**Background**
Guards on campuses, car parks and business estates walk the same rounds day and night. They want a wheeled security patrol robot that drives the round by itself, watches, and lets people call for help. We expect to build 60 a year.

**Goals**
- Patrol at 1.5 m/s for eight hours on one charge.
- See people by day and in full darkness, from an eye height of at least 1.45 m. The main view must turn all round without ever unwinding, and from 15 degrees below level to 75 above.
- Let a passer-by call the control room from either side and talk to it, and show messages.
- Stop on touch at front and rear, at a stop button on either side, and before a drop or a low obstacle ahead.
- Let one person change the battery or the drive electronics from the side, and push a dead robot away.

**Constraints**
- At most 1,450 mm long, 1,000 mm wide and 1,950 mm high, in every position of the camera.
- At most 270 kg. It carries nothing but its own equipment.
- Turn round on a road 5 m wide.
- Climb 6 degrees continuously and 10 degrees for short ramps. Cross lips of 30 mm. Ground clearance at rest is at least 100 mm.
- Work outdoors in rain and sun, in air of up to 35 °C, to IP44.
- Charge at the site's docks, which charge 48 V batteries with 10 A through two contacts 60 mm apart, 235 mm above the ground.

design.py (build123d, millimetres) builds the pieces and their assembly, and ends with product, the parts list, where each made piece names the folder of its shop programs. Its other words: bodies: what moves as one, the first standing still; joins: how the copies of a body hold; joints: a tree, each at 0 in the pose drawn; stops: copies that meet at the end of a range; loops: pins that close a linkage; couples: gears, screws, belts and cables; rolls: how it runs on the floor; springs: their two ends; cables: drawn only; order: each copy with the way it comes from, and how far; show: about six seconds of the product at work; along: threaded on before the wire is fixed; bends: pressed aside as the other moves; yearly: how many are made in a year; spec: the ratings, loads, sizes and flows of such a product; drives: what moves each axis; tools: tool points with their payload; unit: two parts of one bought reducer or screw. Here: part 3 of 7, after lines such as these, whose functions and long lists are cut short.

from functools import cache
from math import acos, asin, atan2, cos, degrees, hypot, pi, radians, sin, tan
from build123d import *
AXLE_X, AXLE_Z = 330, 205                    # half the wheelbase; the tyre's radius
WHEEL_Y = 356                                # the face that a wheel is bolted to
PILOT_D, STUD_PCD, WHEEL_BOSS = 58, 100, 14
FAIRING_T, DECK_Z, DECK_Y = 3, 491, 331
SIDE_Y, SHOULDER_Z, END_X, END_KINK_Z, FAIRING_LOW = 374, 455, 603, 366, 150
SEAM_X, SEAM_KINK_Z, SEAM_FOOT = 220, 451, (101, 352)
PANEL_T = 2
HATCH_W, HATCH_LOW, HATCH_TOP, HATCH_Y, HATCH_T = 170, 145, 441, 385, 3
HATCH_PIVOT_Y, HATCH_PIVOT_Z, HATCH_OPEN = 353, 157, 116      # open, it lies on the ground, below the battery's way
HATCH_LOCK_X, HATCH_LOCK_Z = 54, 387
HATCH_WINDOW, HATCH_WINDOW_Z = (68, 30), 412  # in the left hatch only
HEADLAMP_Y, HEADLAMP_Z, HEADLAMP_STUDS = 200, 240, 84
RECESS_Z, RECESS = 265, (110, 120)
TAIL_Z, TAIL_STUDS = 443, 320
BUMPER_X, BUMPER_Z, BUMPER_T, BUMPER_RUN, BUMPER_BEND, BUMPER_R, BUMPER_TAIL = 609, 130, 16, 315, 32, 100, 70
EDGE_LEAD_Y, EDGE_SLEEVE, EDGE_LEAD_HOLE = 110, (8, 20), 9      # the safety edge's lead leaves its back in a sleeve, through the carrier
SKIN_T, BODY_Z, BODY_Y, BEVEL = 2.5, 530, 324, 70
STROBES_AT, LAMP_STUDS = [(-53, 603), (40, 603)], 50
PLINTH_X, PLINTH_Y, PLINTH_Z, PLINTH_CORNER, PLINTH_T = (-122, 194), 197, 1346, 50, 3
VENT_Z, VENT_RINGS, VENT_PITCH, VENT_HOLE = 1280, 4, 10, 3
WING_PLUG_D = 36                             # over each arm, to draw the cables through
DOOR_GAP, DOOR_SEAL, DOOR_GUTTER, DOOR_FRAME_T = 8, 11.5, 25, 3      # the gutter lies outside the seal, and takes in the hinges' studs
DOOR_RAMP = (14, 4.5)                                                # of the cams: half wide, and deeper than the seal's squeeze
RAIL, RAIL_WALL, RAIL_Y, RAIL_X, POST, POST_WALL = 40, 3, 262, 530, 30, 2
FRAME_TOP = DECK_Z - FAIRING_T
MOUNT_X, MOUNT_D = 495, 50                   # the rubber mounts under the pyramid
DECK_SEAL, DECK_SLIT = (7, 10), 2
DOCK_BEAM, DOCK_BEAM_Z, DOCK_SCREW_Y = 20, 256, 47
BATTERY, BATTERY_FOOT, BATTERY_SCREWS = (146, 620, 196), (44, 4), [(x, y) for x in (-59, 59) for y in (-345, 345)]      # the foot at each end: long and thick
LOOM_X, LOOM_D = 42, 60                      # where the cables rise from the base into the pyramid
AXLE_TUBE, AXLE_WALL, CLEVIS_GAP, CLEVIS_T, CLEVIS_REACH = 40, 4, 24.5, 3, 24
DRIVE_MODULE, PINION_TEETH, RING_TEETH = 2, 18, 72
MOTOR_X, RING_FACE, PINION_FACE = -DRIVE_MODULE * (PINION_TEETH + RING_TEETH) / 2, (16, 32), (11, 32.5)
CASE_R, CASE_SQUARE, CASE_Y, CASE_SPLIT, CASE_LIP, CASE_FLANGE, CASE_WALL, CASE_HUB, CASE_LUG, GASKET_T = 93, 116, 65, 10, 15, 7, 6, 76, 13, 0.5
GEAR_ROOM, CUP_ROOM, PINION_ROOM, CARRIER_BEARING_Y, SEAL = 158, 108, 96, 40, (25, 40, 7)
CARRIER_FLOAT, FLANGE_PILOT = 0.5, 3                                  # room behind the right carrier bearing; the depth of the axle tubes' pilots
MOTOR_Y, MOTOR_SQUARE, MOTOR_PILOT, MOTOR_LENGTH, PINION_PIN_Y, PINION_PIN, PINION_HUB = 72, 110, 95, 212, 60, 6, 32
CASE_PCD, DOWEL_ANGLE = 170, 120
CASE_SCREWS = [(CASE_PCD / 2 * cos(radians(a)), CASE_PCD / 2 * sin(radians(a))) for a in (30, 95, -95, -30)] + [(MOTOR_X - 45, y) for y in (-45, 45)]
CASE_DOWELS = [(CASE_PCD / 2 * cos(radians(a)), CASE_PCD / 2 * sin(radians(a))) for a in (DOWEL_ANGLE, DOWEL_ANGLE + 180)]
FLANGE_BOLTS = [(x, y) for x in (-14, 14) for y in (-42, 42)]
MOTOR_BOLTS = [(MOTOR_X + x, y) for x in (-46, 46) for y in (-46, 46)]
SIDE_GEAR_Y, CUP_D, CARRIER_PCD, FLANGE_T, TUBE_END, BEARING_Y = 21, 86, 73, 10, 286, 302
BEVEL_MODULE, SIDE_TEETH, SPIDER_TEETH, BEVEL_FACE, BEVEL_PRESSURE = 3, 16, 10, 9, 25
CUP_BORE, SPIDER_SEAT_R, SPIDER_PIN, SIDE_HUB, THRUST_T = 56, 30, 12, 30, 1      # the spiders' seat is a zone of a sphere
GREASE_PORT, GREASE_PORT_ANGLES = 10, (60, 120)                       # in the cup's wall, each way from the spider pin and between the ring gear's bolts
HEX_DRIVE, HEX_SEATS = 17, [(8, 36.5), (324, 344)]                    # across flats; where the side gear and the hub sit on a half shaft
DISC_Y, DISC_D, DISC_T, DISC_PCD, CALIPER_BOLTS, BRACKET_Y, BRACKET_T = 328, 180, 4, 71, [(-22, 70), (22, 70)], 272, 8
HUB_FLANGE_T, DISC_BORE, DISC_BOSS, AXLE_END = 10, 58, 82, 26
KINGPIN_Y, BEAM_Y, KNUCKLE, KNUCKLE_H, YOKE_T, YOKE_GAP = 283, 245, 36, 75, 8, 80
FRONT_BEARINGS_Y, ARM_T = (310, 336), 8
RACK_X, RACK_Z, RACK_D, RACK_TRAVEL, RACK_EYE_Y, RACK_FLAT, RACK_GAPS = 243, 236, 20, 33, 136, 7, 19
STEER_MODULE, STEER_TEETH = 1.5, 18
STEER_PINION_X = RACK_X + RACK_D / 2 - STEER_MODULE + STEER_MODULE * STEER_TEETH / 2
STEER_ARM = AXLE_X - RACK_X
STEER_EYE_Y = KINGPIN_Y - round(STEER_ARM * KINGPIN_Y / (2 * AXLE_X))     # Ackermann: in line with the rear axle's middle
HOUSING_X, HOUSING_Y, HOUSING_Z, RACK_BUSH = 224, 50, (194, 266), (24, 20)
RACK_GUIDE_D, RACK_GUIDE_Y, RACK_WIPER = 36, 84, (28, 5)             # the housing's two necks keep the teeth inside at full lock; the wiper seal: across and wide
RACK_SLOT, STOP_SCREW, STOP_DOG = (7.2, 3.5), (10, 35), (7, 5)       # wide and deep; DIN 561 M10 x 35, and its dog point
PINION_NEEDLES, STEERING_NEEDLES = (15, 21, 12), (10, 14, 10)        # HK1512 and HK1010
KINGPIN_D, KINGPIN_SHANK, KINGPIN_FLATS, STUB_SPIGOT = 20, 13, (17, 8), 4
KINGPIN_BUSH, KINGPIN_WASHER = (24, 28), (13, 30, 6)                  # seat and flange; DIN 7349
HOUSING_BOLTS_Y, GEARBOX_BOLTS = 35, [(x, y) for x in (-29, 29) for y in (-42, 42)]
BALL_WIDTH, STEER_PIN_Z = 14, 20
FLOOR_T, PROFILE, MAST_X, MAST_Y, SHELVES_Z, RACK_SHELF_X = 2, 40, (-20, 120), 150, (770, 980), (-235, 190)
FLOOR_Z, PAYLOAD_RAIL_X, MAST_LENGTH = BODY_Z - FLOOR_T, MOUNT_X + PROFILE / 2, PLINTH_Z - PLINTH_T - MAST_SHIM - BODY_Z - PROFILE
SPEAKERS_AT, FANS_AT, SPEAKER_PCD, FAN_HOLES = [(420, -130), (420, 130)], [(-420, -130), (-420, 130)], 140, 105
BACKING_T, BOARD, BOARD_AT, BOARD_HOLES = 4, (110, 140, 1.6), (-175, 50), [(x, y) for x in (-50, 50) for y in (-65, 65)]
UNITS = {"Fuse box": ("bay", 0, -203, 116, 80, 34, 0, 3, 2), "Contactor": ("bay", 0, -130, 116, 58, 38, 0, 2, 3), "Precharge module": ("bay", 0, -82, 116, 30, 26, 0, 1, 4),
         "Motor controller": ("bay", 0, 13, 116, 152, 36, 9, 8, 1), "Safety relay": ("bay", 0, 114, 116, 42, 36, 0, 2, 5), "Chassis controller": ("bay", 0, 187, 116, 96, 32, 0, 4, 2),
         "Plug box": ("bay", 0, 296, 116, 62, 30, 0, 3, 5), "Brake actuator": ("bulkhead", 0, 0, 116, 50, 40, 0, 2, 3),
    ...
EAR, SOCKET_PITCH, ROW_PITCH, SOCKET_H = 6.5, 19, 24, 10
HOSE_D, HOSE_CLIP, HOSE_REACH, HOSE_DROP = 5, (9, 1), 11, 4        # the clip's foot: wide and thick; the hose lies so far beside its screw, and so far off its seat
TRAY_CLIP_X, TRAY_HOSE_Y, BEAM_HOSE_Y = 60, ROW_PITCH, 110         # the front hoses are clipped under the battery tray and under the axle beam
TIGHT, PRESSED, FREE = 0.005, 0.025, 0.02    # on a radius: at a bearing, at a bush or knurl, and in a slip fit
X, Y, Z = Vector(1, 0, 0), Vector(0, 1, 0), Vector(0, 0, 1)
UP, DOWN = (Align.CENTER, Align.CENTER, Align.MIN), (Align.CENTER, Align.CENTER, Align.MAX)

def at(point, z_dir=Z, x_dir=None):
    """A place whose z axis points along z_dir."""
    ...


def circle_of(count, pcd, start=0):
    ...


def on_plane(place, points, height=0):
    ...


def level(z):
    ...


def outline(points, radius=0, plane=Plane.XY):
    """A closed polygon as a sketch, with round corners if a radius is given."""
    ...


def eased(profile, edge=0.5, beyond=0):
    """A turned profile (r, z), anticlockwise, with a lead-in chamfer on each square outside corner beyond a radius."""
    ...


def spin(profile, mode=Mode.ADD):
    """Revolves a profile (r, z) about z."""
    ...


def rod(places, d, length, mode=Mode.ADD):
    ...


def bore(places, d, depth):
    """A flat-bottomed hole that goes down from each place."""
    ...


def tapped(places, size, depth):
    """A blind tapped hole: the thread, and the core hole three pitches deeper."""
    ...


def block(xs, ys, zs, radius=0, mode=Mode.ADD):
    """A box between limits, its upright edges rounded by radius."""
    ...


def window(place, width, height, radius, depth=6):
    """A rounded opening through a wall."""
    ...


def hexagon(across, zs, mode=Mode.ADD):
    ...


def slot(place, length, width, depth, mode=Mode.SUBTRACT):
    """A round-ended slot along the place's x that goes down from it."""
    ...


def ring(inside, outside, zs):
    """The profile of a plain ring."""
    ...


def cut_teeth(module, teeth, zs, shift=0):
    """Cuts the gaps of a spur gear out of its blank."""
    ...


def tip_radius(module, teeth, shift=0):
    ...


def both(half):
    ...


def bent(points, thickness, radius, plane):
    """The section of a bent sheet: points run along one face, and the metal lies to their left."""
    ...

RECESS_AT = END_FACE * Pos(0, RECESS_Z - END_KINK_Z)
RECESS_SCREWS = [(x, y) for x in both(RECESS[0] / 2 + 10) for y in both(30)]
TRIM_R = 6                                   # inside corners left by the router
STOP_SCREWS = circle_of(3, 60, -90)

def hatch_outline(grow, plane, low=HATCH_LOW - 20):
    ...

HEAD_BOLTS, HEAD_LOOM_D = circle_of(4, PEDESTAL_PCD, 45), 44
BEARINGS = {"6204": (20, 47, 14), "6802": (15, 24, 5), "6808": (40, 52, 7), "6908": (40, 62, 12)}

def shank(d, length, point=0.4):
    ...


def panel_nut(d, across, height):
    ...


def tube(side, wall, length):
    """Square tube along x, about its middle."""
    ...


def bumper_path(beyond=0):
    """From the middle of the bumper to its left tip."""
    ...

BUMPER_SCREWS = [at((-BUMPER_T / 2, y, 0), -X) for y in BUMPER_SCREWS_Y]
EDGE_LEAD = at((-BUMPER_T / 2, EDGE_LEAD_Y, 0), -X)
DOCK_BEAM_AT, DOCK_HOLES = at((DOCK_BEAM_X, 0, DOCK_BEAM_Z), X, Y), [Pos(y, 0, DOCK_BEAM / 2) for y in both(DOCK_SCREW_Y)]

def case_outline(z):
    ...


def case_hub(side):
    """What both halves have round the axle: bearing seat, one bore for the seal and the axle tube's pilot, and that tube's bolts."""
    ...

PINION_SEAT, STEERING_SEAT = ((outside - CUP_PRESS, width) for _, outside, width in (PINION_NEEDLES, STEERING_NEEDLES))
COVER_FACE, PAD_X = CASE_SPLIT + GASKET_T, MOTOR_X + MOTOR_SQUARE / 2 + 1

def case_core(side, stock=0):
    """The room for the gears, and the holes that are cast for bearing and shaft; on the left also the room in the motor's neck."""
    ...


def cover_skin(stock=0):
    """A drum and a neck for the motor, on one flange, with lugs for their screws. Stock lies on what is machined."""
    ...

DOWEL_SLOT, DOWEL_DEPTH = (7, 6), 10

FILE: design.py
@cache
def make_gear_cover():
    """The left half, round the ring gear. One dowel stands in a hole, and the other in a slot that points at it."""
    face, pad = level(COVER_FACE), level(MOTOR_Y)
    with BuildPart() as p:
        add(cover_skin())
        add(case_core(1), mode=Mode.SUBTRACT)
        block((PAD_X, CASE_R), both(CASE_R), (CASE_Y, MOTOR_Y), mode=Mode.SUBTRACT)
        case_hub(1)
        bore([pad * Pos(MOTOR_X, 0)], MOTOR_PILOT, 4)
        tapped(on_plane(pad, MOTOR_BOLTS), 8, 16)
        tapped([place * FLIP for place in on_plane(face, CASE_SCREWS)], 6, 17)
        bore([face * Pos(*CASE_DOWELS[0]) * FLIP], 6, DOWEL_DEPTH)
        slot(face * Pos(*CASE_DOWELS[1]) * Rot(0, 0, DOWEL_ANGLE) * FLIP, *DOWEL_SLOT, DOWEL_DEPTH)
    return p.part


@cache
def make_case_gasket():
    with BuildPart() as p:
        extrude(case_outline(0), GASKET_T)
        bore([level(GASKET_T)], GEAR_ROOM, GASKET_T)
        bore([Pos(MOTOR_X, 0, GASKET_T)], PINION_ROOM, GASKET_T)
        bore(on_plane(level(GASKET_T), CASE_SCREWS + CASE_DOWELS), 6.6, GASKET_T)
    return p.part


JOURNAL = [(23, CARRIER_BEARING_Y), (20 + TIGHT, CARRIER_BEARING_Y), (20 + TIGHT, CARRIER_BEARING_Y + 12), (13.5, CARRIER_BEARING_Y + 12), (13.5, 37), (SIDE_HUB / 2, 37)]
RING_TIP = tip_radius(DRIVE_MODULE, RING_TEETH)
RING_GEAR = eased([(SIDE_HUB / 2, SIDE_GEAR_Y), (CUP_D / 2, SIDE_GEAR_Y), (CUP_D / 2, RING_FACE[0]), (RING_TIP, RING_FACE[0]), (RING_TIP, RING_FACE[1]), (23, RING_FACE[1]), *JOURNAL])
SEAT_HALF = (SPIDER_SEAT_R ** 2 - CUP_BORE ** 2 / 4) ** 0.5
CARRIER_CUP = eased([*[(r, -z) for r, z in JOURNAL[::-1]], (23, -28), (CUP_D / 2 - 2 * FREE, -28), (CUP_D / 2 - 2 * FREE, SIDE_GEAR_Y), (CUP_BORE / 2, SIDE_GEAR_Y), (CUP_BORE / 2, -SIDE_GEAR_Y), (SIDE_HUB / 2, -SIDE_GEAR_Y)])
RING_BOLTS, SPIDER_LOCK = circle_of(6, CARRIER_PCD, 30), Pos(CARRIER_PCD / 2 - 1, 0, SIDE_GEAR_Y)
GREASE_PORTS = [Rot(0, 0, way * angle) * at((CUP_D / 2, 0, 0), X) for angle in GREASE_PORT_ANGLES for way in (-1, 1)]


@cache
def make_ring_gear():
    with BuildPart() as p:
        spin(RING_GEAR)
        cut_teeth(DRIVE_MODULE, RING_TEETH, RING_FACE)
        bore(on_plane(level(RING_FACE[1]), RING_BOLTS), 6.6, RING_FACE[1] - SIDE_GEAR_Y)
    return p.part


@cache
def make_carrier_cup():
    with BuildPart() as p:
        spin(CARRIER_CUP)
        with BuildPart(mode=Mode.SUBTRACT):
            Sphere(SPIDER_SEAT_R, rotation=(0, 0, 90))
            Box(CUP_D, CUP_D, 2 * SEAT_HALF + 2, mode=Mode.INTERSECT)
        tapped(on_plane(level(SIDE_GEAR_Y), RING_BOLTS), 6, 11)
        bore([at((CUP_D / 2, 0, 0), X)], SPIDER_PIN, CUP_D)
        bore([SPIDER_LOCK], 5, SIDE_GEAR_Y)                           # a set screw holds the spider pin; the ring gear shuts it in
        bore(GREASE_PORTS, GREASE_PORT, (CUP_D - CUP_BORE) / 2)       # they let the case's grease in to the bevel gears
    return p.part


CONE_DISTANCE = BEVEL_MODULE * hypot(SIDE_TEETH, SPIDER_TEETH) / 2
SIDE_BACK, SPIDER_BACK = SIDE_GEAR_Y - THRUST_T - 0.05, SPIDER_SEAT_R - THRUST_T - 0.05


def cone_angles(teeth, mate):
    """Root, pitch and tip cone of a bevel gear, in radians from its axis."""
    return [atan2(teeth, mate) + height * BEVEL_MODULE / CONE_DISTANCE for height in (-1.1, 0, 0.9)]


def bevel_rim(teeth, mate):
    """The corners (r, z) of a tooth, about the cones' apex: root and tip at its toe, tip and root at its heel."""
    root, pitch, tip = cone_angles(teeth, mate)
    corners = ((CONE_DISTANCE - BEVEL_FACE, root - 0.02), (CONE_DISTANCE - BEVEL_FACE, tip), (CONE_DISTANCE, tip), (CONE_DISTANCE, root - 0.02))
    return [(far * sin(angle) / cos(angle - pitch), far * cos(angle) / cos(angle - pitch)) for far, angle in corners]


def bevel_teeth(teeth, mate):
    """Cuts the gaps of a straight bevel gear with involute flanks, one gap on +x."""
    root, pitch, tip = cone_angles(teeth, mate)
    base = asin(sin(pitch) * cos(radians(BEVEL_PRESSURE)))

    def involute(angle):
        return acos(cos(angle) / cos(base)) / sin(base) - acos(tan(base) / tan(angle)) if angle > base else 0

    def spot(far, angle, side):
        turn = side * (pi / 2 / teeth + 0.05 / (BEVEL_MODULE * teeth) + involute(angle) - involute(pitch))
        ray = Vector(sin(angle) * cos(turn), sin(angle) * sin(turn), cos(angle))
        return ray * (far / ray.dot(Vector(sin(pitch), 0, cos(pitch))))

    def gap(far):
        left, right = ([spot(far, angle, side) for angle in (root, max(base, root + 0.02), pitch, tip + 0.01)] for side in (-1, 1))
        return Wire([Edge.make_line(*left[:2]), Edge.make_three_point_arc(*left[1:]), Edge.make_three_point_arc(left[3], spot(far, tip + 0.04, 0), right[3]),
                     Edge.make_three_point_arc(*right[:0:-1]), Edge.make_line(right[1], right[0]), Edge.make_line(right[0], left[0])])

    cutter = Solid.make_loft([gap(CONE_DISTANCE - BEVEL_FACE - 0.5), gap(CONE_DISTANCE + 0.5)], ruled=True)
    with PolarLocations(0, teeth):
        add(cutter, mode=Mode.SUBTRACT)


@cache
def make_side_gear():
    """At the peak torque a tooth carries 2.5 kN, and its case-hardened root 350 MPa."""
    rim, front = bevel_rim(SIDE_TEETH, SPIDER_TEETH), HEX_SEATS[0][0] + 0.3
    with BuildPart() as p:
        spin([(HEX_DRIVE / 2 - 1, front), (12.5, front), (12.5, rim[0][1]), *rim, (rim[3][0], SIDE_BACK), (SIDE_HUB / 2 - 2 * FREE, SIDE_BACK), (SIDE_HUB / 2 - 2 * FREE, 36), (HEX_DRIVE / 2 - 1, 36)])
        bevel_teeth(SIDE_TEETH, SPIDER_TEETH)
        hexagon(HEX_DRIVE, (0, 40), Mode.SUBTRACT)
    return p.part


@cache
def make_spider_gear():
    rim, hole = bevel_rim(SPIDER_TEETH, SIDE_TEETH), SPIDER_PIN / 2 + 0.03
    with BuildPart() as p:
        spin([(hole, rim[0][1]), *rim, (rim[3][0], SPIDER_SEAT_R), (hole, SPIDER_SEAT_R)])
        Sphere(SPIDER_BACK, mode=Mode.INTERSECT)
        bevel_teeth(SPIDER_TEETH, SIDE_TEETH)
    return p.part


@cache
def make_side_washer():
    with BuildPart() as p:
        spin(ring(SIDE_HUB + 0.2, 45, (SIDE_GEAR_Y - THRUST_T, SIDE_GEAR_Y)))
    return p.part


@cache
def make_spider_washer():
    with BuildPart() as p:
        spin(ring(SPIDER_PIN + 0.2, 21, (0, SPIDER_SEAT_R)))
        Sphere(SPIDER_SEAT_R - FREE, mode=Mode.INTERSECT)
        Sphere(SPIDER_SEAT_R - THRUST_T, mode=Mode.SUBTRACT)
    return p.part


PINION_TIP, PINION_END, PINION_JOURNAL, PINION_NECK = tip_radius(DRIVE_MODULE, PINION_TEETH), CASE_SPLIT - PINION_SEAT[1], PINION_NEEDLES[0] / 2, (28, 49)
DRIVE_PINION = eased([(0, PINION_END), (PINION_JOURNAL, PINION_END), (PINION_JOURNAL, PINION_FACE[0]), (PINION_TIP, PINION_FACE[0]), (PINION_TIP, PINION_FACE[1]), (PINION_NECK[0] / 2, PINION_FACE[1]),
                      (PINION_NECK[0] / 2, PINION_NECK[1]), (PINION_HUB / 2, PINION_NECK[1]), (PINION_HUB / 2, MOTOR_Y - 4), (9.5, MOTOR_Y - 4), (9.5, 50), (0, 50)])
PINION_PIN_HOLE = at((PINION_HUB / 2, 0, PINION_PIN_Y), X)


@cache
def make_drive_pinion():
    """At the peak torque its flanks bear 1060 MPa, and its bearing 2.3 kN of a static 9.4."""
    with BuildPart() as p:
        spin(DRIVE_PINION)
        cut_teeth(DRIVE_MODULE, PINION_TEETH, PINION_FACE)
        bore([PINION_PIN_HOLE], PINION_PIN, PINION_HUB)
    return p.part


MOTOR_SOCKETS = [at((0, -MOTOR_SQUARE / 2, 52 + 24 * k), -Y) for k in range(5)]      # three phases, encoder, brake


def socket(places, d=14):
    """A keyed round socket for a plug."""
    rod(places, d, SOCKET_H)
    bore([place * level(SOCKET_H) for place in places], d - 3, 2)
    rod([place * Pos(d / 2 - 2, 0, SOCKET_H - 2) for place in places], 2, 2)


@cache
def make_drive_motor():
    """110 flange; the planetary stage lies behind it, and the brake and the encoder under the round cap."""
    half = MOTOR_SQUARE / 2
    with BuildPart() as p:
        block(both(half), both(half), (0, 12), 8)
        rod([level(0)], 100, 40)
        extrude(outline([(a * x, a * y) for a in (1, -1) for x, y in ((half, -25), (half, 25), (25, half), (-25, half))], 4, Plane.XY.offset(40)), 124)
        spin(eased(ring(0, 96, (164, MOTOR_LENGTH)), 3))
        rod([level(-3)], MOTOR_PILOT - 0.04, 3)
        spin([(0, -3), (9.6, -3), (9.6, 22), (31, 22), (31, 112), (9.6, 112), (9.6, 160), (0, 160)], Mode.SUBTRACT)
        spin([(0, MOTOR_LENGTH - 12), (8, MOTOR_LENGTH - 12), (8, MOTOR_LENGTH - 6), (5.05, MOTOR_LENGTH - 6), (5.05, MOTOR_LENGTH), (0, MOTOR_LENGTH)], Mode.SUBTRACT)
        bore(on_plane(Pos(-MOTOR_X, 0, 12), MOTOR_BOLTS), 9, 12)
        socket(MOTOR_SOCKETS, 20)
    return p.part


@cache
def make_brake_lever():
    """Reached under the left rear corner. Raised, it frees the holding brake so that the robot can be pushed, and its switch locks the drive out."""
    with BuildPart() as p:
        spin([(0, -11.9), (7.9, -11.9), (7.9, -6.1), (5, -6.1), (5, 0.5), (12, 0.5), (12, 5.5), (0, 5.5)])
        slot(Pos(48, 0, 5), 112, 16, 4, Mode.ADD)
    return p.part


@cache
def make_drive_rotor():
    with BuildPart() as p:
        spin(eased([(0, -21), (9.49, -21), (9.49, 22.1), (30.5, 22.1), (30.5, 111.9), (9.49, 111.9), (9.49, 158), (0, 158)]))
        bore([level(-MOTOR_Y) * PINION_PIN_HOLE], PINION_PIN, PINION_HUB)
    return p.part


@cache
def make_shaft_seal():
    """Drawn free: its lip and its rubber skin both press."""
    lip, skin, width = SEAL[0] / 2 - 0.3, SEAL[1] / 2 + 0.15, SEAL[2]
    with BuildPart() as p:
        spin([(lip, 1), (lip + 2.3, 0), (lip + 2.3, width - 2), (skin - 2, width - 2), (skin - 2, 0), (skin, 0), (skin, width), (lip + 1.3, width), (lip, 2)])
    return p.part


FLANGE_HALF, FLANGE_SPIGOT = (23, 52), (SEAL[1] - 2 * FREE, FLANGE_PILOT - 0.5)


@cache
def make_axle_flange():
    """Its face and spigot are cut after welding, in line with the wheel bearing's seat."""
    with BuildPart() as p:
        block(*map(both, FLANGE_HALF), (0, FLANGE_T), 6)
        spin(eased(ring(0, FLANGE_SPIGOT[0], (-FLANGE_SPIGOT[1], 2)), 0.3))
        bore([level(FLANGE_T)], 30, FLANGE_T + FLANGE_PILOT)
        bore(on_plane(level(FLANGE_T), FLANGE_BOLTS), 8, FLANGE_T)
    return p.part


AXLE_TUBE_LENGTH = TUBE_END - CASE_Y - FLANGE_T


@cache
def make_axle_tube():
    with BuildPart() as p:
        tube(AXLE_TUBE, AXLE_WALL, AXLE_TUBE_LENGTH)
    return p.part


CLIP_Y = BEARING_Y + BEARINGS["6204"][2]
BEARING_HOUSING = eased([(r, y - TUBE_END) for r, y in [(13.5, TUBE_END - 4), (15.8, TUBE_END - 4), (15.8, TUBE_END), (31, TUBE_END), (31, CLIP_Y + 5), (23.5 - TIGHT, CLIP_Y + 5), (23.5 - TIGHT, CLIP_Y + 1.85), (24.75, CLIP_Y + 1.85),
                                                        (24.75, CLIP_Y), (23.5 - TIGHT, CLIP_Y), (23.5 - TIGHT, BEARING_Y), (20, BEARING_Y), (20, BEARING_Y - 1), (13.5, BEARING_Y - 1)]], 0.6)


@cache
def make_bearing_housing():
    with BuildPart() as p:
        spin(BEARING_HOUSING)                                         # groove for a DIN 472 ring, 47
    return p.part


@cache
def make_circlip():
    with BuildPart() as p:
        spin(ring(41, 49.5, (0, 1.75)))
        block((0, 30), both(5), (0, 2), mode=Mode.SUBTRACT)
    return p.part


def threaded_end(shoulder, end):
    """Relief and M16 x 1.5 of an axle's end."""
    return [(6.8, shoulder), (6.8, shoulder + 3), (8, shoulder + 4.2), (8, end - 1.2), (6.8, end), (0, end)]


REAR_NUT_Y = WHEEL_Y - HUB_FLANGE_T
HALF_SHAFT = eased([(0, HEX_SEATS[0][0]), (10 - FREE, HEX_SEATS[0][0]), (10 - FREE, HEX_SEATS[0][1]), (11.5, HEX_SEATS[0][1]), (12.5, 39), (12.5, BEARING_Y), (10 + TIGHT, BEARING_Y), (10 + TIGHT, CLIP_Y - 0.5),
                    (10 - FREE, CLIP_Y), (10 - FREE, HEX_SEATS[1][1]), *threaded_end(HEX_SEATS[1][1], REAR_NUT_Y + AXLE_END)])


@cache
def make_half_shaft():
    """A hexagon at each end carries the torque: 110 MPa on its flats at the peak."""
    with BuildPart() as p:
        spin(HALF_SHAFT)
        for seat in HEX_SEATS:
            with BuildPart(mode=Mode.SUBTRACT):
                spin(ring(0, SEAL[0], seat))
                hexagon(HEX_DRIVE - 2 * FREE, seat, Mode.SUBTRACT)
    return p.part


AXLE_WASHER = (17, 28, 2.5)                                           # ISO 7092: on a 6204 it touches the inner ring only


@cache
def make_axle_washer():
    with BuildPart() as p:
        spin(ring(*AXLE_WASHER[:2], (0, AXLE_WASHER[2])))
    return p.part


STUDS, DISC_SCREWS, DISC_SEAT = circle_of(4, STUD_PCD, 45), circle_of(4, DISC_PCD), DISC_Y + DISC_T - WHEEL_Y
WHEEL_FLANGE = [(60, -HUB_FLANGE_T), (60, 0), (PILOT_D / 2, 0), (PILOT_D / 2, 12)]        # four studs on PCD 100, pilot 58
DISC_PILOT, HUB_STEP = DISC_BORE / 2 - 0.18, HEX_SEATS[1][0] + 0.5 - WHEEL_Y
DISC_FLANGE, DISC_TAPS = [(DISC_PILOT, DISC_SEAT), (DISC_BOSS / 2, DISC_SEAT), (DISC_BOSS / 2, -HUB_FLANGE_T)], on_plane(at((0, 0, DISC_SEAT), -Z, X), DISC_SCREWS)
REAR_HUB = eased([(10, CLIP_Y - WHEEL_Y), (14, CLIP_Y - WHEEL_Y), (14, DISC_SEAT - 10), (DISC_PILOT, DISC_SEAT - 10), *DISC_FLANGE, *WHEEL_FLANGE, (20, 12), (20, -HUB_FLANGE_T),
                  (HEX_DRIVE / 2 - 0.1, -HUB_FLANGE_T), (HEX_DRIVE / 2 - 0.1, HUB_STEP), (10, HUB_STEP)])


@cache
def make_rear_hub():
    with BuildPart() as p:
        spin(REAR_HUB)
        hexagon(HEX_DRIVE, (HUB_STEP, 0), Mode.SUBTRACT)
        bore(on_plane(level(0), STUDS), 10, HUB_FLANGE_T)
        tapped(DISC_TAPS, 6, 10)
    return p.part


@cache
def make_wheel_stud():
    with BuildPart() as p:
        shank(10, 34)
        rod([level(1 - HUB_FLANGE_T)], 10 + 2 * PRESSED, HUB_FLANGE_T - 1)      # knurled
        rod([level(0)], 16, 3)
    return p.part


@cache
def make_brake_disc(stock=0):
    """Plain; both faces are ground after hardening, and stock is what each has before."""
    with BuildPart() as p:
        spin(ring(DISC_BORE, DISC_D, (-stock, DISC_T + stock)))
        bore(on_plane(level(DISC_T + stock), DISC_SCREWS), 6.6, DISC_T + 2 * stock)
    return p.part


@cache
def make_caliper_bracket():
    with BuildPart() as p:
        block(both(32), (-10, 82), (0, BRACKET_T), 5)
        block(both(AXLE_TUBE / 2 + 0.2), (-20, AXLE_TUBE / 2), (0, BRACKET_T), mode=Mode.SUBTRACT)
        bore(on_plane(level(BRACKET_T), CALIPER_BOLTS), 9, BRACKET_T)
    return p.part


@cache
def make_knuckle_bracket():
    """Carries a front caliper, ahead of the kingpin."""
    with BuildPart() as p:
        block(both(32), (0, 82), (0, BRACKET_T), 5)
        block(both(32), (0, KNUCKLE / 2), (0, BRACKET_T), mode=Mode.SUBTRACT)
        bore(on_plane(level(BRACKET_T), CALIPER_BOLTS), 9, BRACKET_T)
    return p.part


CALIPER_Y = BRACKET_Y + BRACKET_T
CALIPER_PORT = at((0, 92, 22), -Z, X)


@cache
def make_caliper():
    disc = DISC_Y - CALIPER_Y
    with BuildPart() as p:
        block(both(31), (61, 80), (0, disc - 14), 6)
        block(both(29), (64, 103), (disc - 16, disc + 16), 10)
        rod([Pos(0, 82, 22)], 34, 12)
        spin(ring(0, DISC_D + 4, (disc - 0.3, disc + DISC_T + 0.3)), Mode.SUBTRACT)
        bore(on_plane(at((0, 0, 0), -Z, -X), CALIPER_BOLTS), 8, 16)
    return p.part


# ================================================================ front axle
BEAM_HOLES = [at((x, -AXLE_TUBE / 2, 0), -Y) for x in both(HOUSING_BOLTS_Y)]
BEAM_CLIPS = [at((side * (BEAM_HOSE_Y + HOSE_REACH), 0, -AXLE_TUBE / 2), -Z, Y * -side) for side in (-1, 1)]


@cache
def make_axle_beam():
    with BuildPart() as p:
        tube(AXLE_TUBE, AXLE_WALL, 2 * BEAM_Y)
        bore(BEAM_HOLES, 8.5, AXLE_TUBE)
        bore(BEAM_HOLES, 15, AXLE_WALL)                               # the bolts' heads pass, and clamp the rear wall only
        bore(BEAM_CLIPS, 4, AXLE_WALL)                                # M4, for the hose clips
    return p.part


YOKE_HALF = YOKE_GAP / 2 + YOKE_T


@cache
def make_kingpin_yoke():
    """About the kingpin; y points outward. Its ears are reamed in line once it is welded to the beam."""
    back = BEAM_Y - KINGPIN_Y
    with BuildPart() as p:
        extrude(bent([(20, YOKE_HALF), (back, YOKE_HALF), (back, -YOKE_HALF), (20, -YOKE_HALF)], YOKE_T, 1.5 * YOKE_T, Plane.YZ), 25, both=True)
        fillet(p.edges().filter_by(Axis.Z).group_by(Axis.Y)[-1], 18)
        bore([level(YOKE_HALF)], KINGPIN_D, YOKE_T)
        bore([level(-YOKE_GAP / 2)], KINGPIN_SHANK, YOKE_T)
    return p.part


KINGPIN_TOP, KINGPIN_NECK, KINGPIN_END = YOKE_HALF + 2 + KINGPIN_FLATS[1], -YOKE_HALF - 1, -YOKE_HALF - 24
KINGPIN = eased([(0, KINGPIN_END), (4.8, KINGPIN_END), (6, KINGPIN_END + 1.2), (6, KINGPIN_NECK - 4.2), (4.8, KINGPIN_NECK - 3), (4.8, KINGPIN_NECK), (6, KINGPIN_NECK), (KINGPIN_SHANK / 2 - FREE, KINGPIN_NECK + 0.8),
                 (KINGPIN_SHANK / 2 - FREE, -YOKE_GAP / 2), (KINGPIN_D / 2 - FREE, -YOKE_GAP / 2), (KINGPIN_D / 2 - FREE, KINGPIN_TOP), (0, KINGPIN_TOP)], 0.3)


@cache
def make_kingpin():
    """A spanner on its flats holds it against the lock nut. At the nut's 50 Nm its shoulder of 160 mm2 bears on the yoke with 130 MPa; a plain shank fills each ear."""
    across, high = KINGPIN_FLATS
    with BuildPart() as p:
        spin(KINGPIN)
        for side in (-1, 1):
            block(both(10), sorted((side * across / 2, side * 10)), (KINGPIN_TOP - high, KINGPIN_TOP), mode=Mode.SUBTRACT)
    return p.part


@cache
def make_kingpin_washer():
    with BuildPart() as p:
        spin(ring(*KINGPIN_WASHER[:2], (0, KINGPIN_WASHER[2])))
    return p.part


STUB_SEAT = at((0, KNUCKLE / 2, 0), Y)


@cache
def make_knuckle():
    """The bushes' seat is reamed once stub axle, arm and bracket are welded on."""
    with BuildPart() as p:
        Box(KNUCKLE, KNUCKLE, KNUCKLE_H)
        bore([level(KNUCKLE_H / 2)], KINGPIN_BUSH[0], KNUCKLE_H)
        bore([STUB_SEAT], 16, KNUCKLE / 2)
    return p.part


@cache
def make_kingpin_bush():
    inside, seat, flange = KINGPIN_D / 2 + 0.01, KINGPIN_BUSH[0] / 2, KINGPIN_BUSH[1] / 2
    with BuildPart() as p:
        spin([(inside, -18), (seat - 0.4, -18), (seat + PRESSED, -17), (seat + PRESSED, 0), (flange, 0), (flange, 2), (inside, 2)])
    return p.part


STUB_Y, FRONT_NUT_Y = KINGPIN_Y + KNUCKLE / 2, FRONT_BEARINGS_Y[1] + BEARINGS["6204"][2]
STUB_AXLE = eased([(r, y - STUB_Y) for r, y in [(0, STUB_Y - STUB_SPIGOT), (7.97, STUB_Y - STUB_SPIGOT), (7.97, STUB_Y), (14, STUB_Y), (14, FRONT_BEARINGS_Y[0]), (10 - TIGHT, FRONT_BEARINGS_Y[0]), (10 - TIGHT, FRONT_NUT_Y - 4), *threaded_end(FRONT_NUT_Y - 4, FRONT_NUT_Y + AXLE_END)]])


@cache
def make_stub_axle():
    with BuildPart() as p:
        spin(STUB_AXLE)
    return p.part


ARM_EYE = (-STEER_ARM, STEER_EYE_Y - KINGPIN_Y)


@cache
def make_steering_arm():
    """Cranked to pass the yoke."""
    x, y = ARM_EYE
    with BuildPart() as p:
        with BuildSketch():
            add(outline([(-KNUCKLE / 2, -7), (-KNUCKLE / 2, 17), (-56, 17), (x - 13, y + 6), (x - 11, y - 13), (x + 9, y - 13), (-46, -7)]))
            fillet([v for v in vertices() if v.X < -KNUCKLE], 9)
        extrude(amount=ARM_T / 2, both=True)
        bore([Pos(x, y, ARM_T / 2)], 10.2, ARM_T)
    return p.part


SPACER_LENGTH = FRONT_BEARINGS_Y[1] - FRONT_BEARINGS_Y[0] - BEARINGS["6204"][2]
HUB_SPACER = eased(ring(20.5, 27, (0, SPACER_LENGTH)))
HUB_SEAT = BEARINGS["6204"][1] / 2 - TIGHT
FRONT_HUB = eased([(HUB_SEAT, FRONT_BEARINGS_Y[0] - WHEEL_Y), (DISC_PILOT, FRONT_BEARINGS_Y[0] - WHEEL_Y), *DISC_FLANGE, *WHEEL_FLANGE, (HUB_SEAT, 12),
                   *[(r, FRONT_BEARINGS_Y[1] - WHEEL_Y - back) for r, back in ((HUB_SEAT, 0), (20.5, 0), (20.5, SPACER_LENGTH), (HUB_SEAT, SPACER_LENGTH))]])


@cache
def make_hub_spacer():
    with BuildPart() as p:
        spin(HUB_SPACER)
    return p.part


@cache
def make_front_hub():
    with BuildPart() as p:
        spin(FRONT_HUB)
        bore(on_plane(level(0), STUDS), 10, HUB_FLANGE_T)
        tapped(DISC_TAPS, 6, 10)
    return p.part


# The housing is built about the point where the pinion's axis passes the rack's height.
HOUSING_BOX = [(HOUSING_X - STEER_PINION_X, -HOUSING_Y, HOUSING_Z[0] - RACK_Z), (AXLE_X - AXLE_TUBE / 2 - STEER_PINION_X, HOUSING_Y, HOUSING_Z[1] - RACK_Z)]
HOUSING_TOP, PINION_WELL, RACK_OFFSET = HOUSING_BOX[1][2], (36, -12), RACK_X - STEER_PINION_X
HOUSING_TAPS = [at((HOUSING_BOX[1][0], y, AXLE_Z - RACK_Z), X) for y in both(HOUSING_BOLTS_Y)]
RACK_MOUTHS, STOP_SCREW_AT = [at((RACK_OFFSET, side * RACK_GUIDE_Y, 0), Y * side) for side in (-1, 1)], at((RACK_OFFSET, 0, HOUSING_BOX[0][2]), -Z)


@cache
def make_steering_housing():
    """Packed with grease, and shut by the motor's flange and a wiper seal in each neck."""
    with BuildPart() as p:
        block(*zip(*HOUSING_BOX))
        bore([level(HOUSING_TOP)], PINION_WELL[0], HOUSING_TOP - PINION_WELL[1])
        bore([level(PINION_WELL[1])], *STEERING_SEAT)
        bore([level(PINION_WELL[1])], STEERING_NEEDLES[0] + 1, STEERING_SEAT[1] + 1)
        rod([mouth * level(HOUSING_Y - RACK_GUIDE_Y) for mouth in RACK_MOUTHS], RACK_GUIDE_D, RACK_GUIDE_Y - HOUSING_Y)
        bore(RACK_MOUTHS[1:], RACK_BUSH[0], 2 * RACK_GUIDE_Y)
        bore(RACK_MOUTHS, *RACK_WIPER)
        bore([STOP_SCREW_AT], STOP_SCREW[0], -HOUSING_BOX[0][2])
        tapped(on_plane(level(HOUSING_TOP), GEARBOX_BOLTS), 6, 12)
        tapped(HOUSING_TAPS, 8, 18)
    return p.part


@cache
def make_rack_bush():
    with BuildPart() as p:
        spin(eased(ring(RACK_D + 0.1, RACK_BUSH[0] + 2 * PRESSED, (-RACK_BUSH[1], 0))))
    return p.part


RACK_END, RACK_FLAT_Y, RACK_PITCH_X = RACK_EYE_Y + 12, RACK_EYE_Y - 17, RACK_D / 2 - STEER_MODULE
STOP_SLOT_LENGTH = 2 * RACK_TRAVEL + STOP_DOG[0]


@cache
def make_rack():
    """Along y, its teeth toward +x; hard-chromed where it runs through the seals. The stop screw's dog in the slot beneath ends its travel, and keeps it from turning."""
    pitch, slope = pi * STEER_MODULE, tan(radians(20))
    gap = [(RACK_PITCH_X + up, side * (pitch / 4 + up * slope)) for side, up in ((-1, -1.25 * STEER_MODULE), (-1, 2), (1, 2), (1, -1.25 * STEER_MODULE))]
    with BuildPart() as p:
        rod([at((0, -RACK_END, 0), Y)], RACK_D, 2 * RACK_END)
        with BuildSketch():
            with GridLocations(1, pitch, 1, RACK_GAPS):
                add(outline(gap))
        extrude(amount=RACK_D, both=True, mode=Mode.SUBTRACT)
        for side in (-1, 1):
            block(both(RACK_D), sorted((side * RACK_FLAT_Y, side * RACK_END)), (RACK_FLAT, RACK_D), mode=Mode.SUBTRACT)
            bore([Pos(0, side * RACK_EYE_Y, RACK_FLAT)], 10, RACK_D)
        slot(at((0, 0, -RACK_D / 2), -Z, Y), STOP_SLOT_LENGTH, *RACK_SLOT)
    return p.part


@cache
def make_rack_stop_screw():
    """At the motor's peak its dog takes 1.3 kN."""
    size, length = STOP_SCREW
    with BuildPart() as p:
        shank(size, length - STOP_DOG[1], 1)
        shank(STOP_DOG[0], length, 0.2)
        hexagon(13, (0, 7))
    return p.part


@cache
def make_rack_seal():
    """Built from the neck's mouth inward, and drawn free: its lip and its rubber skin both press. At full lock the last tooth stays 6 behind the lip, and the rod end's flat 2 ahead of it."""
    lip, skin, width = RACK_D / 2 - 0.3, RACK_WIPER[0] / 2 + 0.15, RACK_WIPER[1]
    with BuildPart() as p:
        spin([(lip + 1, -width), (skin, -width), (skin, 0), (skin - 1.5, 0), (skin - 2, -2), (lip + 1, 0), (lip, 0), (lip, -0.8)])
    return p.part


STEER_TIP, STEER_JOURNAL, STEER_END = tip_radius(STEER_MODULE, STEER_TEETH), STEERING_NEEDLES[0] / 2, PINION_WELL[1] - STEERING_SEAT[1]
STEERING_PINION = eased([(0, STEER_END), (STEER_JOURNAL, STEER_END), (STEER_JOURNAL, -10), (STEER_TIP, -10), (STEER_TIP, 10), (11, 10), (11, 27), (6, 27), (6, 11), (0, 11)])


@cache
def make_steering_pinion():
    with BuildPart() as p:
        spin(STEERING_PINION)
        cut_teeth(STEER_MODULE, STEER_TEETH, both(10))
        bore([at((11, 0, STEER_PIN_Z), X)], 4, 22)
    return p.part


STEERING_SOCKETS, WORM_END = [at((120, 20, 68), Z), at((0, 0, 62), Z)], at((156, 20, 36), X)


@cache
def make_steering_motor():
    """Worm gearmotor, with the angle sensor on top of its output. A crank fits the hexagon on its shaft, to straighten the wheels of a dead robot."""
    with BuildPart() as p:
        block(both(37), both(49), (0, 6), 7)
        spin(eased([(0, -2), (PINION_WELL[0] / 2 - 0.03, -2), (PINION_WELL[0] / 2 - 0.03, 0), (30, 0), (30, 50), (19, 50), (19, 62), (0, 62)], 0.8))
        rod([at((-34, 20, 36), X)], 28, 80)
        rod([at((44, 20, 36), X)], 66, 112)
        spin([(0, -2), (6.05, -2), (6.05, 24), (21, 24), (21, 44), (0, 44)], Mode.SUBTRACT)
        bore(on_plane(level(6), GEARBOX_BOLTS), 6.6, 6)
        socket(STEERING_SOCKETS)
        with BuildSketch(Plane(WORM_END)):
            RegularPolygon(4, 6, major_radius=False)
        extrude(amount=14)
    return p.part


@cache
def make_steering_output():
    with BuildPart() as p:
        spin(eased([(0, -18), (5.99, -18), (5.99, 24.1), (20.5, 24.1), (20.5, 43.9), (0, 43.9)]))
        bore([at((11, 0, STEER_PIN_Z - HOUSING_TOP), X)], 4, 22)
    return p.part


ROD_END_REACH, ROD_END_THREAD = 43, 20


@cache
def make_rod_end():
    with BuildPart() as p:
        Cylinder(14, 10.5)
        rod([at((15, 0, 0), X)], 13.6, ROD_END_REACH - 15)
        rod([at((ROD_END_REACH - 7, 0, 0), X)], 17, 7)
        block((0, 18), both(5), both(5))
        Sphere(9.55, mode=Mode.SUBTRACT)
        bore([at((ROD_END_REACH, 0, 0), X)], 10, ROD_END_THREAD)
    return p.part


@cache
def make_rod_end_ball():
    with BuildPart() as p:
        Sphere(9.5)
        Box(30, 30, BALL_WIDTH, mode=Mode.INTERSECT)
        Cylinder(5.02, 20, mode=Mode.SUBTRACT)
    return p.part


# ================================================================ hatches and locks
HATCH_LOCKS = [at((x, HATCH_Y, HATCH_LOCK_Z), Y, X * (x / HATCH_LOCK_X)) for x in both(HATCH_LOCK_X)]
LOCK_D, LOCK_FLATS, LOCK_DEPTH, CAM_T, EDGING_BACK = 19, 16, 16, 2.5, 370.5


def double_d(grow, plane):
    """The section of a 19 mm cam lock's barrel: its flats keep it from turning."""
    with BuildSketch(plane) as sketch:
        Circle((LOCK_D + grow) / 2)
        Rectangle(2 * LOCK_D, LOCK_FLATS + grow, mode=Mode.INTERSECT)
    return sketch.sketch


def lock_hole(place, depth):
    extrude(double_d(0.2, Plane(place)), -depth, mode=Mode.SUBTRACT)


@cache
def make_hatch():
    """Built as it stands on the left; it swings down on two ears."""
    half, ear = HATCH_W / 2, HATCH_PIVOT_Y - 10
    with BuildPart() as p:
        extrude(hatch_outline(0, Plane.XZ.offset(-HATCH_Y), HATCH_LOW), HATCH_T)
        for side in (-1, 1):
            block(sorted((side * (half - 2 * HATCH_T), side * half)), (ear, HATCH_Y), (HATCH_LOW, HATCH_LOW + 33), mode=Mode.SUBTRACT)
        extrude(bent([(half, ear), (half, HATCH_Y), (-half, HATCH_Y), (-half, ear)], HATCH_T, HATCH_T, Plane.XY.offset(HATCH_LOW)), 30, dir=Z)
        bore([at((half, HATCH_PIVOT_Y, HATCH_PIVOT_Z), X)], 8.3, HATCH_W)
        for place in HATCH_LOCKS:
            lock_hole(place, HATCH_T)
    return p.part


HATCH_WINDOW_AT = at((0, HATCH_Y, HATCH_WINDOW_Z), Y, -X)


@cache
def make_window_hatch():
    with BuildPart() as p:
        add(make_hatch())
        window(HATCH_WINDOW_AT, *HATCH_WINDOW, 3)
    return p.part

@cache
def make_hatch_window():
    w, h = HATCH_WINDOW[0] / 2, HATCH_WINDOW[1] / 2
    with BuildPart() as p:
        block(both(w + 5), both(h + 5), (0, 2), 4)
        block(both(w - 0.2), both(h - 0.2), (-HATCH_T, 0), 3)
        window(level(2), 2 * w - 4, 2 * h - 4, 2, 1.5)
    return p.part


@cache
def make_hatch_pivot():
    """A shoulder screw; the origin is the shoulder's face."""
    with BuildPart() as p:
        shank(5, 6)
        spin([(0, 0), (4, 0), (4, 5), (6, 5), (6, 9), (0, 9)])
        hexagon(4, (6, 9), Mode.SUBTRACT)
    return p.part


@cache
def make_hatch_edging():
    """A rubber edge trim on the panel, with a sponge lip, drawn free, that the hatch squeezes by 1.4."""
    low = HATCH_LOW + 2
    with BuildPart() as p:
        extrude(hatch_outline(15, Plane.XZ.offset(-SIDE_Y), low), 12, dir=Y)
        fillet([e for e in p.edges().group_by(Axis.Y)[-1] if e.center().Z > low + 1], 6)
        extrude(hatch_outline(7, Plane.XZ.offset(-SIDE_Y), low), PANEL_T, dir=-Y)
        extrude(hatch_outline(12, Plane.XZ.offset(-EDGING_BACK), low), SIDE_Y - PANEL_T - EDGING_BACK, dir=Y)
        extrude(hatch_outline(1, Plane.XZ.offset(-EDGING_BACK), low), 30, dir=Y, mode=Mode.SUBTRACT)
        extrude(hatch_outline(2, Plane.XZ.offset(HATCH_T - 1.4 - HATCH_Y), low + 45), 5, dir=-Y)
        extrude(hatch_outline(-6, Plane.XZ.offset(-EDGING_BACK), low), 30, dir=Y, mode=Mode.SUBTRACT)
    return p.part


@cache
def make_cam_keeper():
    """Bonded behind the panel; the cam slides on it, and not on the rubber. x points away from the hatch, z inward"""
    face, back = SIDE_Y - PANEL_T - (HATCH_Y - LOCK_DEPTH), SIDE_Y - PANEL_T - EDGING_BACK
    with BuildPart() as p:
        block((1, 27), both(12), (0, face), 2)
        block((0, 13), both(12), (0, back), mode=Mode.SUBTRACT)
    return p.part


def lock_barrel():
    extrude(double_d(0, Plane.XY), 2 - LOCK_DEPTH)
    bore([level(10)], 12.1, 30)


def lock_plug(top):
    """x points along the cam."""
    spin(eased(ring(0, 12, (-LOCK_DEPTH, top)), 0.4))
    block(both(3.5), both(3.5), (-LOCK_DEPTH - CAM_T + 0.3, -LOCK_DEPTH))
    rod([level(-LOCK_DEPTH - CAM_T)], 5, 10, Mode.SUBTRACT)


def cam(reach, crank, ramp=(10, 2.8)):
    """The edges of its tip are turned down, as ramps that draw the door onto its seal."""
    tip = reach - 18
    path = [(-9, 0), (tip - 2 - crank, 0), (tip - 2, crank), (tip + 1, crank)] if crank else [(-9, 0), (tip + 1, 0)]
    roof = [(-ramp[0], crank - ramp[1]), (-2, crank), (2, crank), (ramp[0], crank - ramp[1])]
    with BuildPart() as p:
        extrude(outline([*path, *[(x, z - CAM_T) for x, z in path[::-1]]], plane=Plane.XZ), 8, both=True)
        fillet(p.edges().filter_by(Axis.Z).group_by(Axis.X)[0], 5)
        extrude(outline([*roof, *[(y, z - CAM_T) for y, z in roof[::-1]]], plane=Plane.YZ.offset(tip)), reach - tip, dir=X)
        block(both(3.53), both(3.53), (-CAM_T, 0), mode=Mode.SUBTRACT)
    return p.part


@cache
def make_hatch_lock():
    with BuildPart() as p:
        spin([(0, 0), (11.5, 0), (11.5, 1.5), (9, 4), (0, 4)])
        lock_barrel()
    return p.part


@cache
def make_hatch_knob():
    with BuildPart() as p:
        rod([level(4.1)], 16, 6)
        extrude(outline([(-7, 9), (7, 9), (21, 13), (21, 20), (-7, 20)], 2.5, Plane.XZ), 2.5, both=True)
        lock_plug(5)
    return p.part


@cache
def make_hatch_cam():
    return cam(42, 0)


@cache
def make_door_lock():
    with BuildPart() as p:
        extrude(outline([(0, -30), (15, -14), (15, 14), (0, 30), (-15, 14), (-15, -14)], 7), 4, taper=15)
        lock_barrel()
    return p.part


@cache
def make_door_plug():
    with BuildPart() as p:
        lock_plug(5)
        block(both(0.8), both(4), (-3, 5), mode=Mode.SUBTRACT)
    return p.part


@cache
def make_door_cam():
    return cam(35, LOCK_DEPTH - SKIN_T - DOOR_GAP - DOOR_FRAME_T, DOOR_RAMP)


@cache
def make_lock_nut():
    return panel_nut(LOCK_D, 22, 3)


# ================================================================ buttons, lamps and bumpers
CUP_DEPTH, BUTTON_D = 18, 22


@cache
def make_stop_cup():
    """Behind the panel, so that the button can't be brushed by chance."""
    with BuildPart() as p:
        spin(ring(0, 48, (-CUP_DEPTH - 3, 0)))
        for x, y in STOP_SCREWS:
            slot(Rot(0, 0, degrees(atan2(y, x))) * Pos(25, 0), 18, 8, 10, Mode.ADD)
        bore([level(0)], 42, CUP_DEPTH)
        bore([level(0)], BUTTON_D + 0.3, 30)
        bore(on_plane(level(0), STOP_SCREWS), 2.4, 10)
    return p.part


@cache
def make_stop_button():
    with BuildPart() as p:
        spin([(0, -34), (9, -34), (9, -16), (BUTTON_D / 2, -16), (BUTTON_D / 2, 0), (13.5, 0), (13.5, 4), (8, 5), (8, 12), (15, 13), (16, 17), (15, 22), (9, 25), (7, 24), (0, 24)])
    return p.part


@cache
def make_call_button():
    with BuildPart() as p:
        spin([(0, -34), (9, -34), (9, -16), (BUTTON_D / 2, -16), (BUTTON_D / 2, 0), (14, 0), (14, 1.5), (11, 3.5), (9, 3.5), (9, 1), (7.5, 1), (7.5, 3), (0, 3)])
    return p.part


@cache
def make_button_nut():
    return panel_nut(BUTTON_D, 25, 4)


def lamp_studs(spacing, d):
    rod([Pos(x, 0, -11) for x in both(spacing / 2)], d, 11)


@cache
def make_headlamp():
    with BuildPart() as p:
        block(both(59), both(37.5), (0, 14), 18)
        chamfer(p.edges().group_by(Axis.Z)[-1], 4)
        window(level(14), 72, 50, 10, 5)
        bore(on_plane(level(14), [(x, y) for x in both(46) for y in both(14)]), 7, 3)
        with Locations(*on_plane(level(7), [(x, 0) for x in both(17)])):
            Sphere(6.5)
        rod([level(-32)], 58, 32)
        lamp_studs(HEADLAMP_STUDS, 5)
    return p.part


@cache
def make_tail_lamp():
    with BuildPart() as p:
        block(both(205), both(15), (0, 16), 7)
        fillet(p.edges().group_by(Axis.Z)[-1], 4)
        rod([level(-8)], 9, 8)
        lamp_studs(TAIL_STUDS, 5)
    return p.part


@cache
def make_strobe():
    with BuildPart() as p:
        block(both(44), both(35), (0, 9), 6)
        chamfer(p.edges().group_by(Axis.Z)[-1], 2)
        with Locations(level(9)), GridLocations(13, 14, 6, 4):
            Cone(5, 2.5, 2, align=UP)
        rod([level(-8)], 7, 8)
        lamp_studs(LAMP_STUDS, 4)
    return p.part


@cache
def make_marker_lamp():
    with BuildPart() as p:
        block(both(37), both(15), (0, 6), 11)
        chamfer(p.edges().group_by(Axis.Z)[-1], 2)
        slot(level(9), 58, 15, 3, Mode.ADD)
        with Locations(level(9)), GridLocations(8, 1, 6, 1):
            Cone(3, 1.5, 1, align=UP)
        rod([level(-8)], 7, 8)
        lamp_studs(LAMP_STUDS, 4)
    return p.part


@cache
def make_safety_edge():
    """A hollow rubber nose on an aluminium rail, with two grooves along its top and capped ends."""
    back = BUMPER_T / 2
    with BuildPart() as p:
        sweep(outline([(back, -17), (back + 20, -17), (back + 31, -8), (back + 31, 8), (back + 20, 17), (back, 17)], 3, Plane.XZ), bumper_path(4))
        sweep(outline([(back + 15, -13), (back + 19, -13), (back + 27, -6), (back + 27, 6), (back + 19, 13), (back + 15, 13)], 0, Plane.XZ), bumper_path(), mode=Mode.SUBTRACT)
        for x in (back + 7, back + 13):
            sweep(outline([(x, 15.5), (x + 2, 15.5), (x + 2, 19), (x, 19)], 0, Plane.XZ), bumper_path(), mode=Mode.SUBTRACT)
        mirror(about=Plane.XZ)
        bore([place * level(-BUMPER_T) for place in BUMPER_SCREWS], 6, 13)
        with Locations(EDGE_LEAD * level(-BUMPER_T)):
            Cone(EDGE_SLEEVE[0] / 2, EDGE_SLEEVE[0] / 2 - 1, EDGE_SLEEVE[1], align=UP)
    return p.part


RECESS_DEPTH, CONTACTS_AT, INLET_AT = 42, [(-30, -30), (30, -30)], (0, 20)
CRANK_AT = (WORM_END.position.Y, RACK_Z + HOUSING_TOP + WORM_END.position.Z - RECESS_Z)      # in line with the steering motor's shaft
RECESS_BACK, DOCK_GRIP = RECESS_AT * level(-FAIRING_T), 9.5


@cache
def make_charge_recess():
    """Behind the front fairing; z points out. The ribs on its back are screwed to the dock beam"""
    w, h, seats = RECESS[0] / 2, RECESS[1] / 2, [RECESS_BACK.inverse() * DOCK_BEAM_AT * hole for hole in DOCK_HOLES]
    with BuildPart() as p:
        block(both(w + 3), both(h + 3), (-RECESS_DEPTH - 3, 0), TRIM_R + 3)
        for x, y in RECESS_SCREWS:
            slot(Pos(x - 4 * x / abs(x), y), 18, 10, 15, Mode.ADD)
        ribs, beam = (-RECESS_DEPTH - 12, -RECESS_DEPTH), seats[0].position.Y
        block(both(w), (beam - DOCK_BEAM / 2, beam + DOCK_BEAM / 2), ribs)
        for x in both(DOCK_SCREW_Y):
            block((x - 3, x + 3), both(h - 8), ribs)
        block(both(12), (8 - h, beam), ribs)
        split(bisect_by=Plane(seats[0]))
        block(both(w), both(h), (-RECESS_DEPTH, 0), TRIM_R, Mode.SUBTRACT)
        rod(seats, 6, DOCK_GRIP, Mode.SUBTRACT)
        rod([seat * level(DOCK_GRIP) for seat in seats], 11, 2, Mode.SUBTRACT)
        bore(on_plane(level(0), RECESS_SCREWS), 3.4, 15)
        bore(on_plane(level(0), [INLET_AT]), BUTTON_D + 0.3, 60)
        bore(on_plane(level(0), [CRANK_AT]), 16, 60)
        bore(on_plane(level(0), CONTACTS_AT), 5.3, 60)
    return p.part


@cache
def make_charge_inlet():
    with BuildPart() as p:
        spin(eased([(0, -16), (BUTTON_D / 2, -16), (BUTTON_D / 2, 0), (17, 0), (17, 4), (14, 4), (14, 20), (11, 20), (11, 8), (0, 8)]))
        rod(on_plane(level(8), circle_of(3, 11)), 3, 9)
    return p.part


@cache
def make_dock_contact():
    with BuildPart() as p:
        block(both(9), both(22), (0, 14), 3)
        chamfer(p.edges().group_by(Axis.Z)[-1], 2)
        shank(5, 13)
    return p.part


@cache
def make_body_mount():
    high = FLOOR_Z - FRAME_TOP
    with BuildPart() as p:
        r = MOUNT_D / 2
        spin([(0, 0), (r, 0), (r, 5), (r - 2, high / 2), (r, high - 5), (r, high), (0, high)])
        bore([level(high), at((0, 0, 0), -Z)], 10, 15)
    return p.part


def grommet(d, sheet):
    with BuildPart() as p:
        r = d / 2
        spin([(r - 3, -sheet - 2), (r + 2, -sheet - 2), (r + 2, -sheet), (r, -sheet), (r, 0), (r + 4, 0), (r + 4, 2), (r - 3, 3)])
    return p.part


@cache
def make_deck_seal():
    """Built on the left, and drawn free. It shuts the slit between deck and side panel over the bay, squeezed by a quarter"""
    edge = RAIL_Y + RAIL / 2 + DECK_SLIT + DECK_SEAL[0] / 4
    with BuildPart() as p:
        block(both(SEAM_X - 10), (edge - DECK_SEAL[0], edge), (0, DECK_SEAL[1]))
    return p.part


@cache
def make_deck_grommet():
    return grommet(LOOM_D, FAIRING_T)


@cache
def make_floor_grommet():
    return grommet(LOOM_D, FLOOR_T)


@cache
def make_plinth_grommet():
    return grommet(HEAD_LOOM_D, PLINTH_T)


@cache
def make_wing_plug():
    r = WING_PLUG_D / 2
    with BuildPart() as p:
        spin([(0, -1), (r - 3, -1), (r - 3, -PANEL_T - 2), (r + 1, -PANEL_T - 2), (r + 1, -PANEL_T), (r, -PANEL_T), (r, 0), (r + 2, 0), (r + 1, 1.5), (0, 1.5)])
    return p.part


@cache
def make_loom_collar():
    """Shuts the loom's way between deck and floor; drawn free"""
    r, high = LOOM_D / 2 + 6, FLOOR_Z - DECK_Z + 1
    with BuildPart() as p:
        spin([(r, 0), (r + 9, 0), (r + 9, 3), (r + 3, 6), (r + 9, high / 2), (r + 3, high - 6), (r + 9, high - 3), (r + 9, high), (r, high), (r, high - 7), (r + 6, high / 2), (r, 7)])
    return p.part


@cache
def make_vent_membrane():
    with BuildPart() as p:
        rod([level(0)], 2 * VENT_PITCH * VENT_RINGS + 16, 1)
    return p.part


# ================================================================ electric units
BATTERY_SOCKETS = [at((x, -BATTERY[1] / 2, BATTERY[2] - 35), -Y) for x in (-48, -16, 16, 48)]      # plus, inlet, dock, minus
BATTERY_BUS = at((0, -BATTERY[1] / 2, BATTERY[2] - 12), -Y)


@cache
def make_battery():
    with BuildPart() as p:
        block(both(BATTERY[0] / 2), both(BATTERY[1] / 2), (0, BATTERY[2]), 6)
        for side in (-1, 1):
            grip = Plane((0, side * BATTERY[1] / 2, 130), x_dir=X * side, z_dir=Z)
            extrude(outline([(-50, 0), (-50, 32), (50, 32), (50, 0), (41, 0), (41, 23), (-41, 23), (-41, 0)], plane=grip), 12, dir=Z)
        socket(BATTERY_SOCKETS, 22)
        socket([BATTERY_BUS])
        block(both(BATTERY[0] / 2 - 7), both(BATTERY[1] / 2 + BATTERY_FOOT[0]), (0, BATTERY_FOOT[1]))
        bore(on_plane(level(BATTERY_FOOT[1]), BATTERY_SCREWS), 5.5, BATTERY_FOOT[1])
    return p.part


def unit_sockets(name):
    height, _, count, rows = UNITS[name][5:]
    return [Pos((row - (rows - 1) / 2) * ROW_PITCH, (k - (count - 1) / 2) * SOCKET_PITCH, height) for row in range(rows) for k in range(count)]


@cache
def make_unit(name):
    """A cased unit with two fixing ears, cooling ribs and rows of sockets."""
    length, width, height, ribs = UNITS[name][3:7]
    with BuildPart() as p:
        block(both(length / 2), both(width / 2), (0, height), 4)
        block(both(length / 2 + 2 * EAR), both(width / 2 - 2), (0, 2), 3)
        bore([Pos(end * (length / 2 + EAR), end * width / 4, 2) for end in (-1, 1)], 4.5, 2)
        if ribs:
            with Locations(level(height)), GridLocations(length / 2 + 7, (width - 14) / (ribs - 1), 2, ribs):
                Box(length / 2 - 19, 3, 6, align=UP)
        socket(unit_sockets(name))
    return p.part


SPEAKER_SCREWS, FAN_SCREWS = circle_of(3, SPEAKER_PCD), [(-FAN_HOLES / 2, -FAN_HOLES / 2), (FAN_HOLES / 2, FAN_HOLES / 2)]


@cache
def make_speaker():
    with BuildPart() as p:
        spin([(60, 0), (76, 0), (76, 3), (63, 3), (36, 36), (40, 36), (40, 56), (0, 56), (0, 26), (16, 30)])
        bore(on_plane(level(3), SPEAKER_SCREWS), 4.5, 3)
    return p.part


@cache
def make_fan():
    with BuildPart() as p:
        block(both(60), both(60), (0, 25), 6)
        bore([level(25)], 115, 25)
        rod([level(3)], 44, 22)
        for k in range(7):
            with Locations(Rot(0, 0, 360 * k / 7) * Pos(37, 0, 12) * Rot(30, 0, 0)):
                Box(36, 24, 1.5)
        for x, y in (both(59), both(2)), (both(2), both(59)):
            block(x, y, (22, 25))
        for d in (58, 76, 94):                                        # finger guard
            spin(ring(d, d + 4, (23, 25)))
        bore(on_plane(level(25), FAN_SCREWS), 4.5, 25)
    return p.part


@cache
def make_lamp_board():
    with BuildPart() as p:
        block(both(BOARD[0] / 2), both(BOARD[1] / 2), (0, BOARD[2]))
        bore(on_plane(level(BOARD[2]), BOARD_HOLES), 3.2, BOARD[2])
    return p.part


# ================================================================ upper frame
PROFILE_SIDE = [(-17, -20), (-4.1, -20), (-4.1, -15.5), (-10, -15.5), (-10, -13), (-4.5, -7.5), (4.5, -7.5), (10, -13), (10, -15.5), (4.1, -15.5), (4.1, -20), (17, -20)]
PROFILE_OUTLINE = [(x * c - y * s, x * s + y * c) for c, s in ((1, 0), (0, 1), (-1, 0), (0, -1)) for x, y in PROFILE_SIDE]      # 40 x 40, slot 8
PROFILE_CORE, END_TAP = 6.75, 24
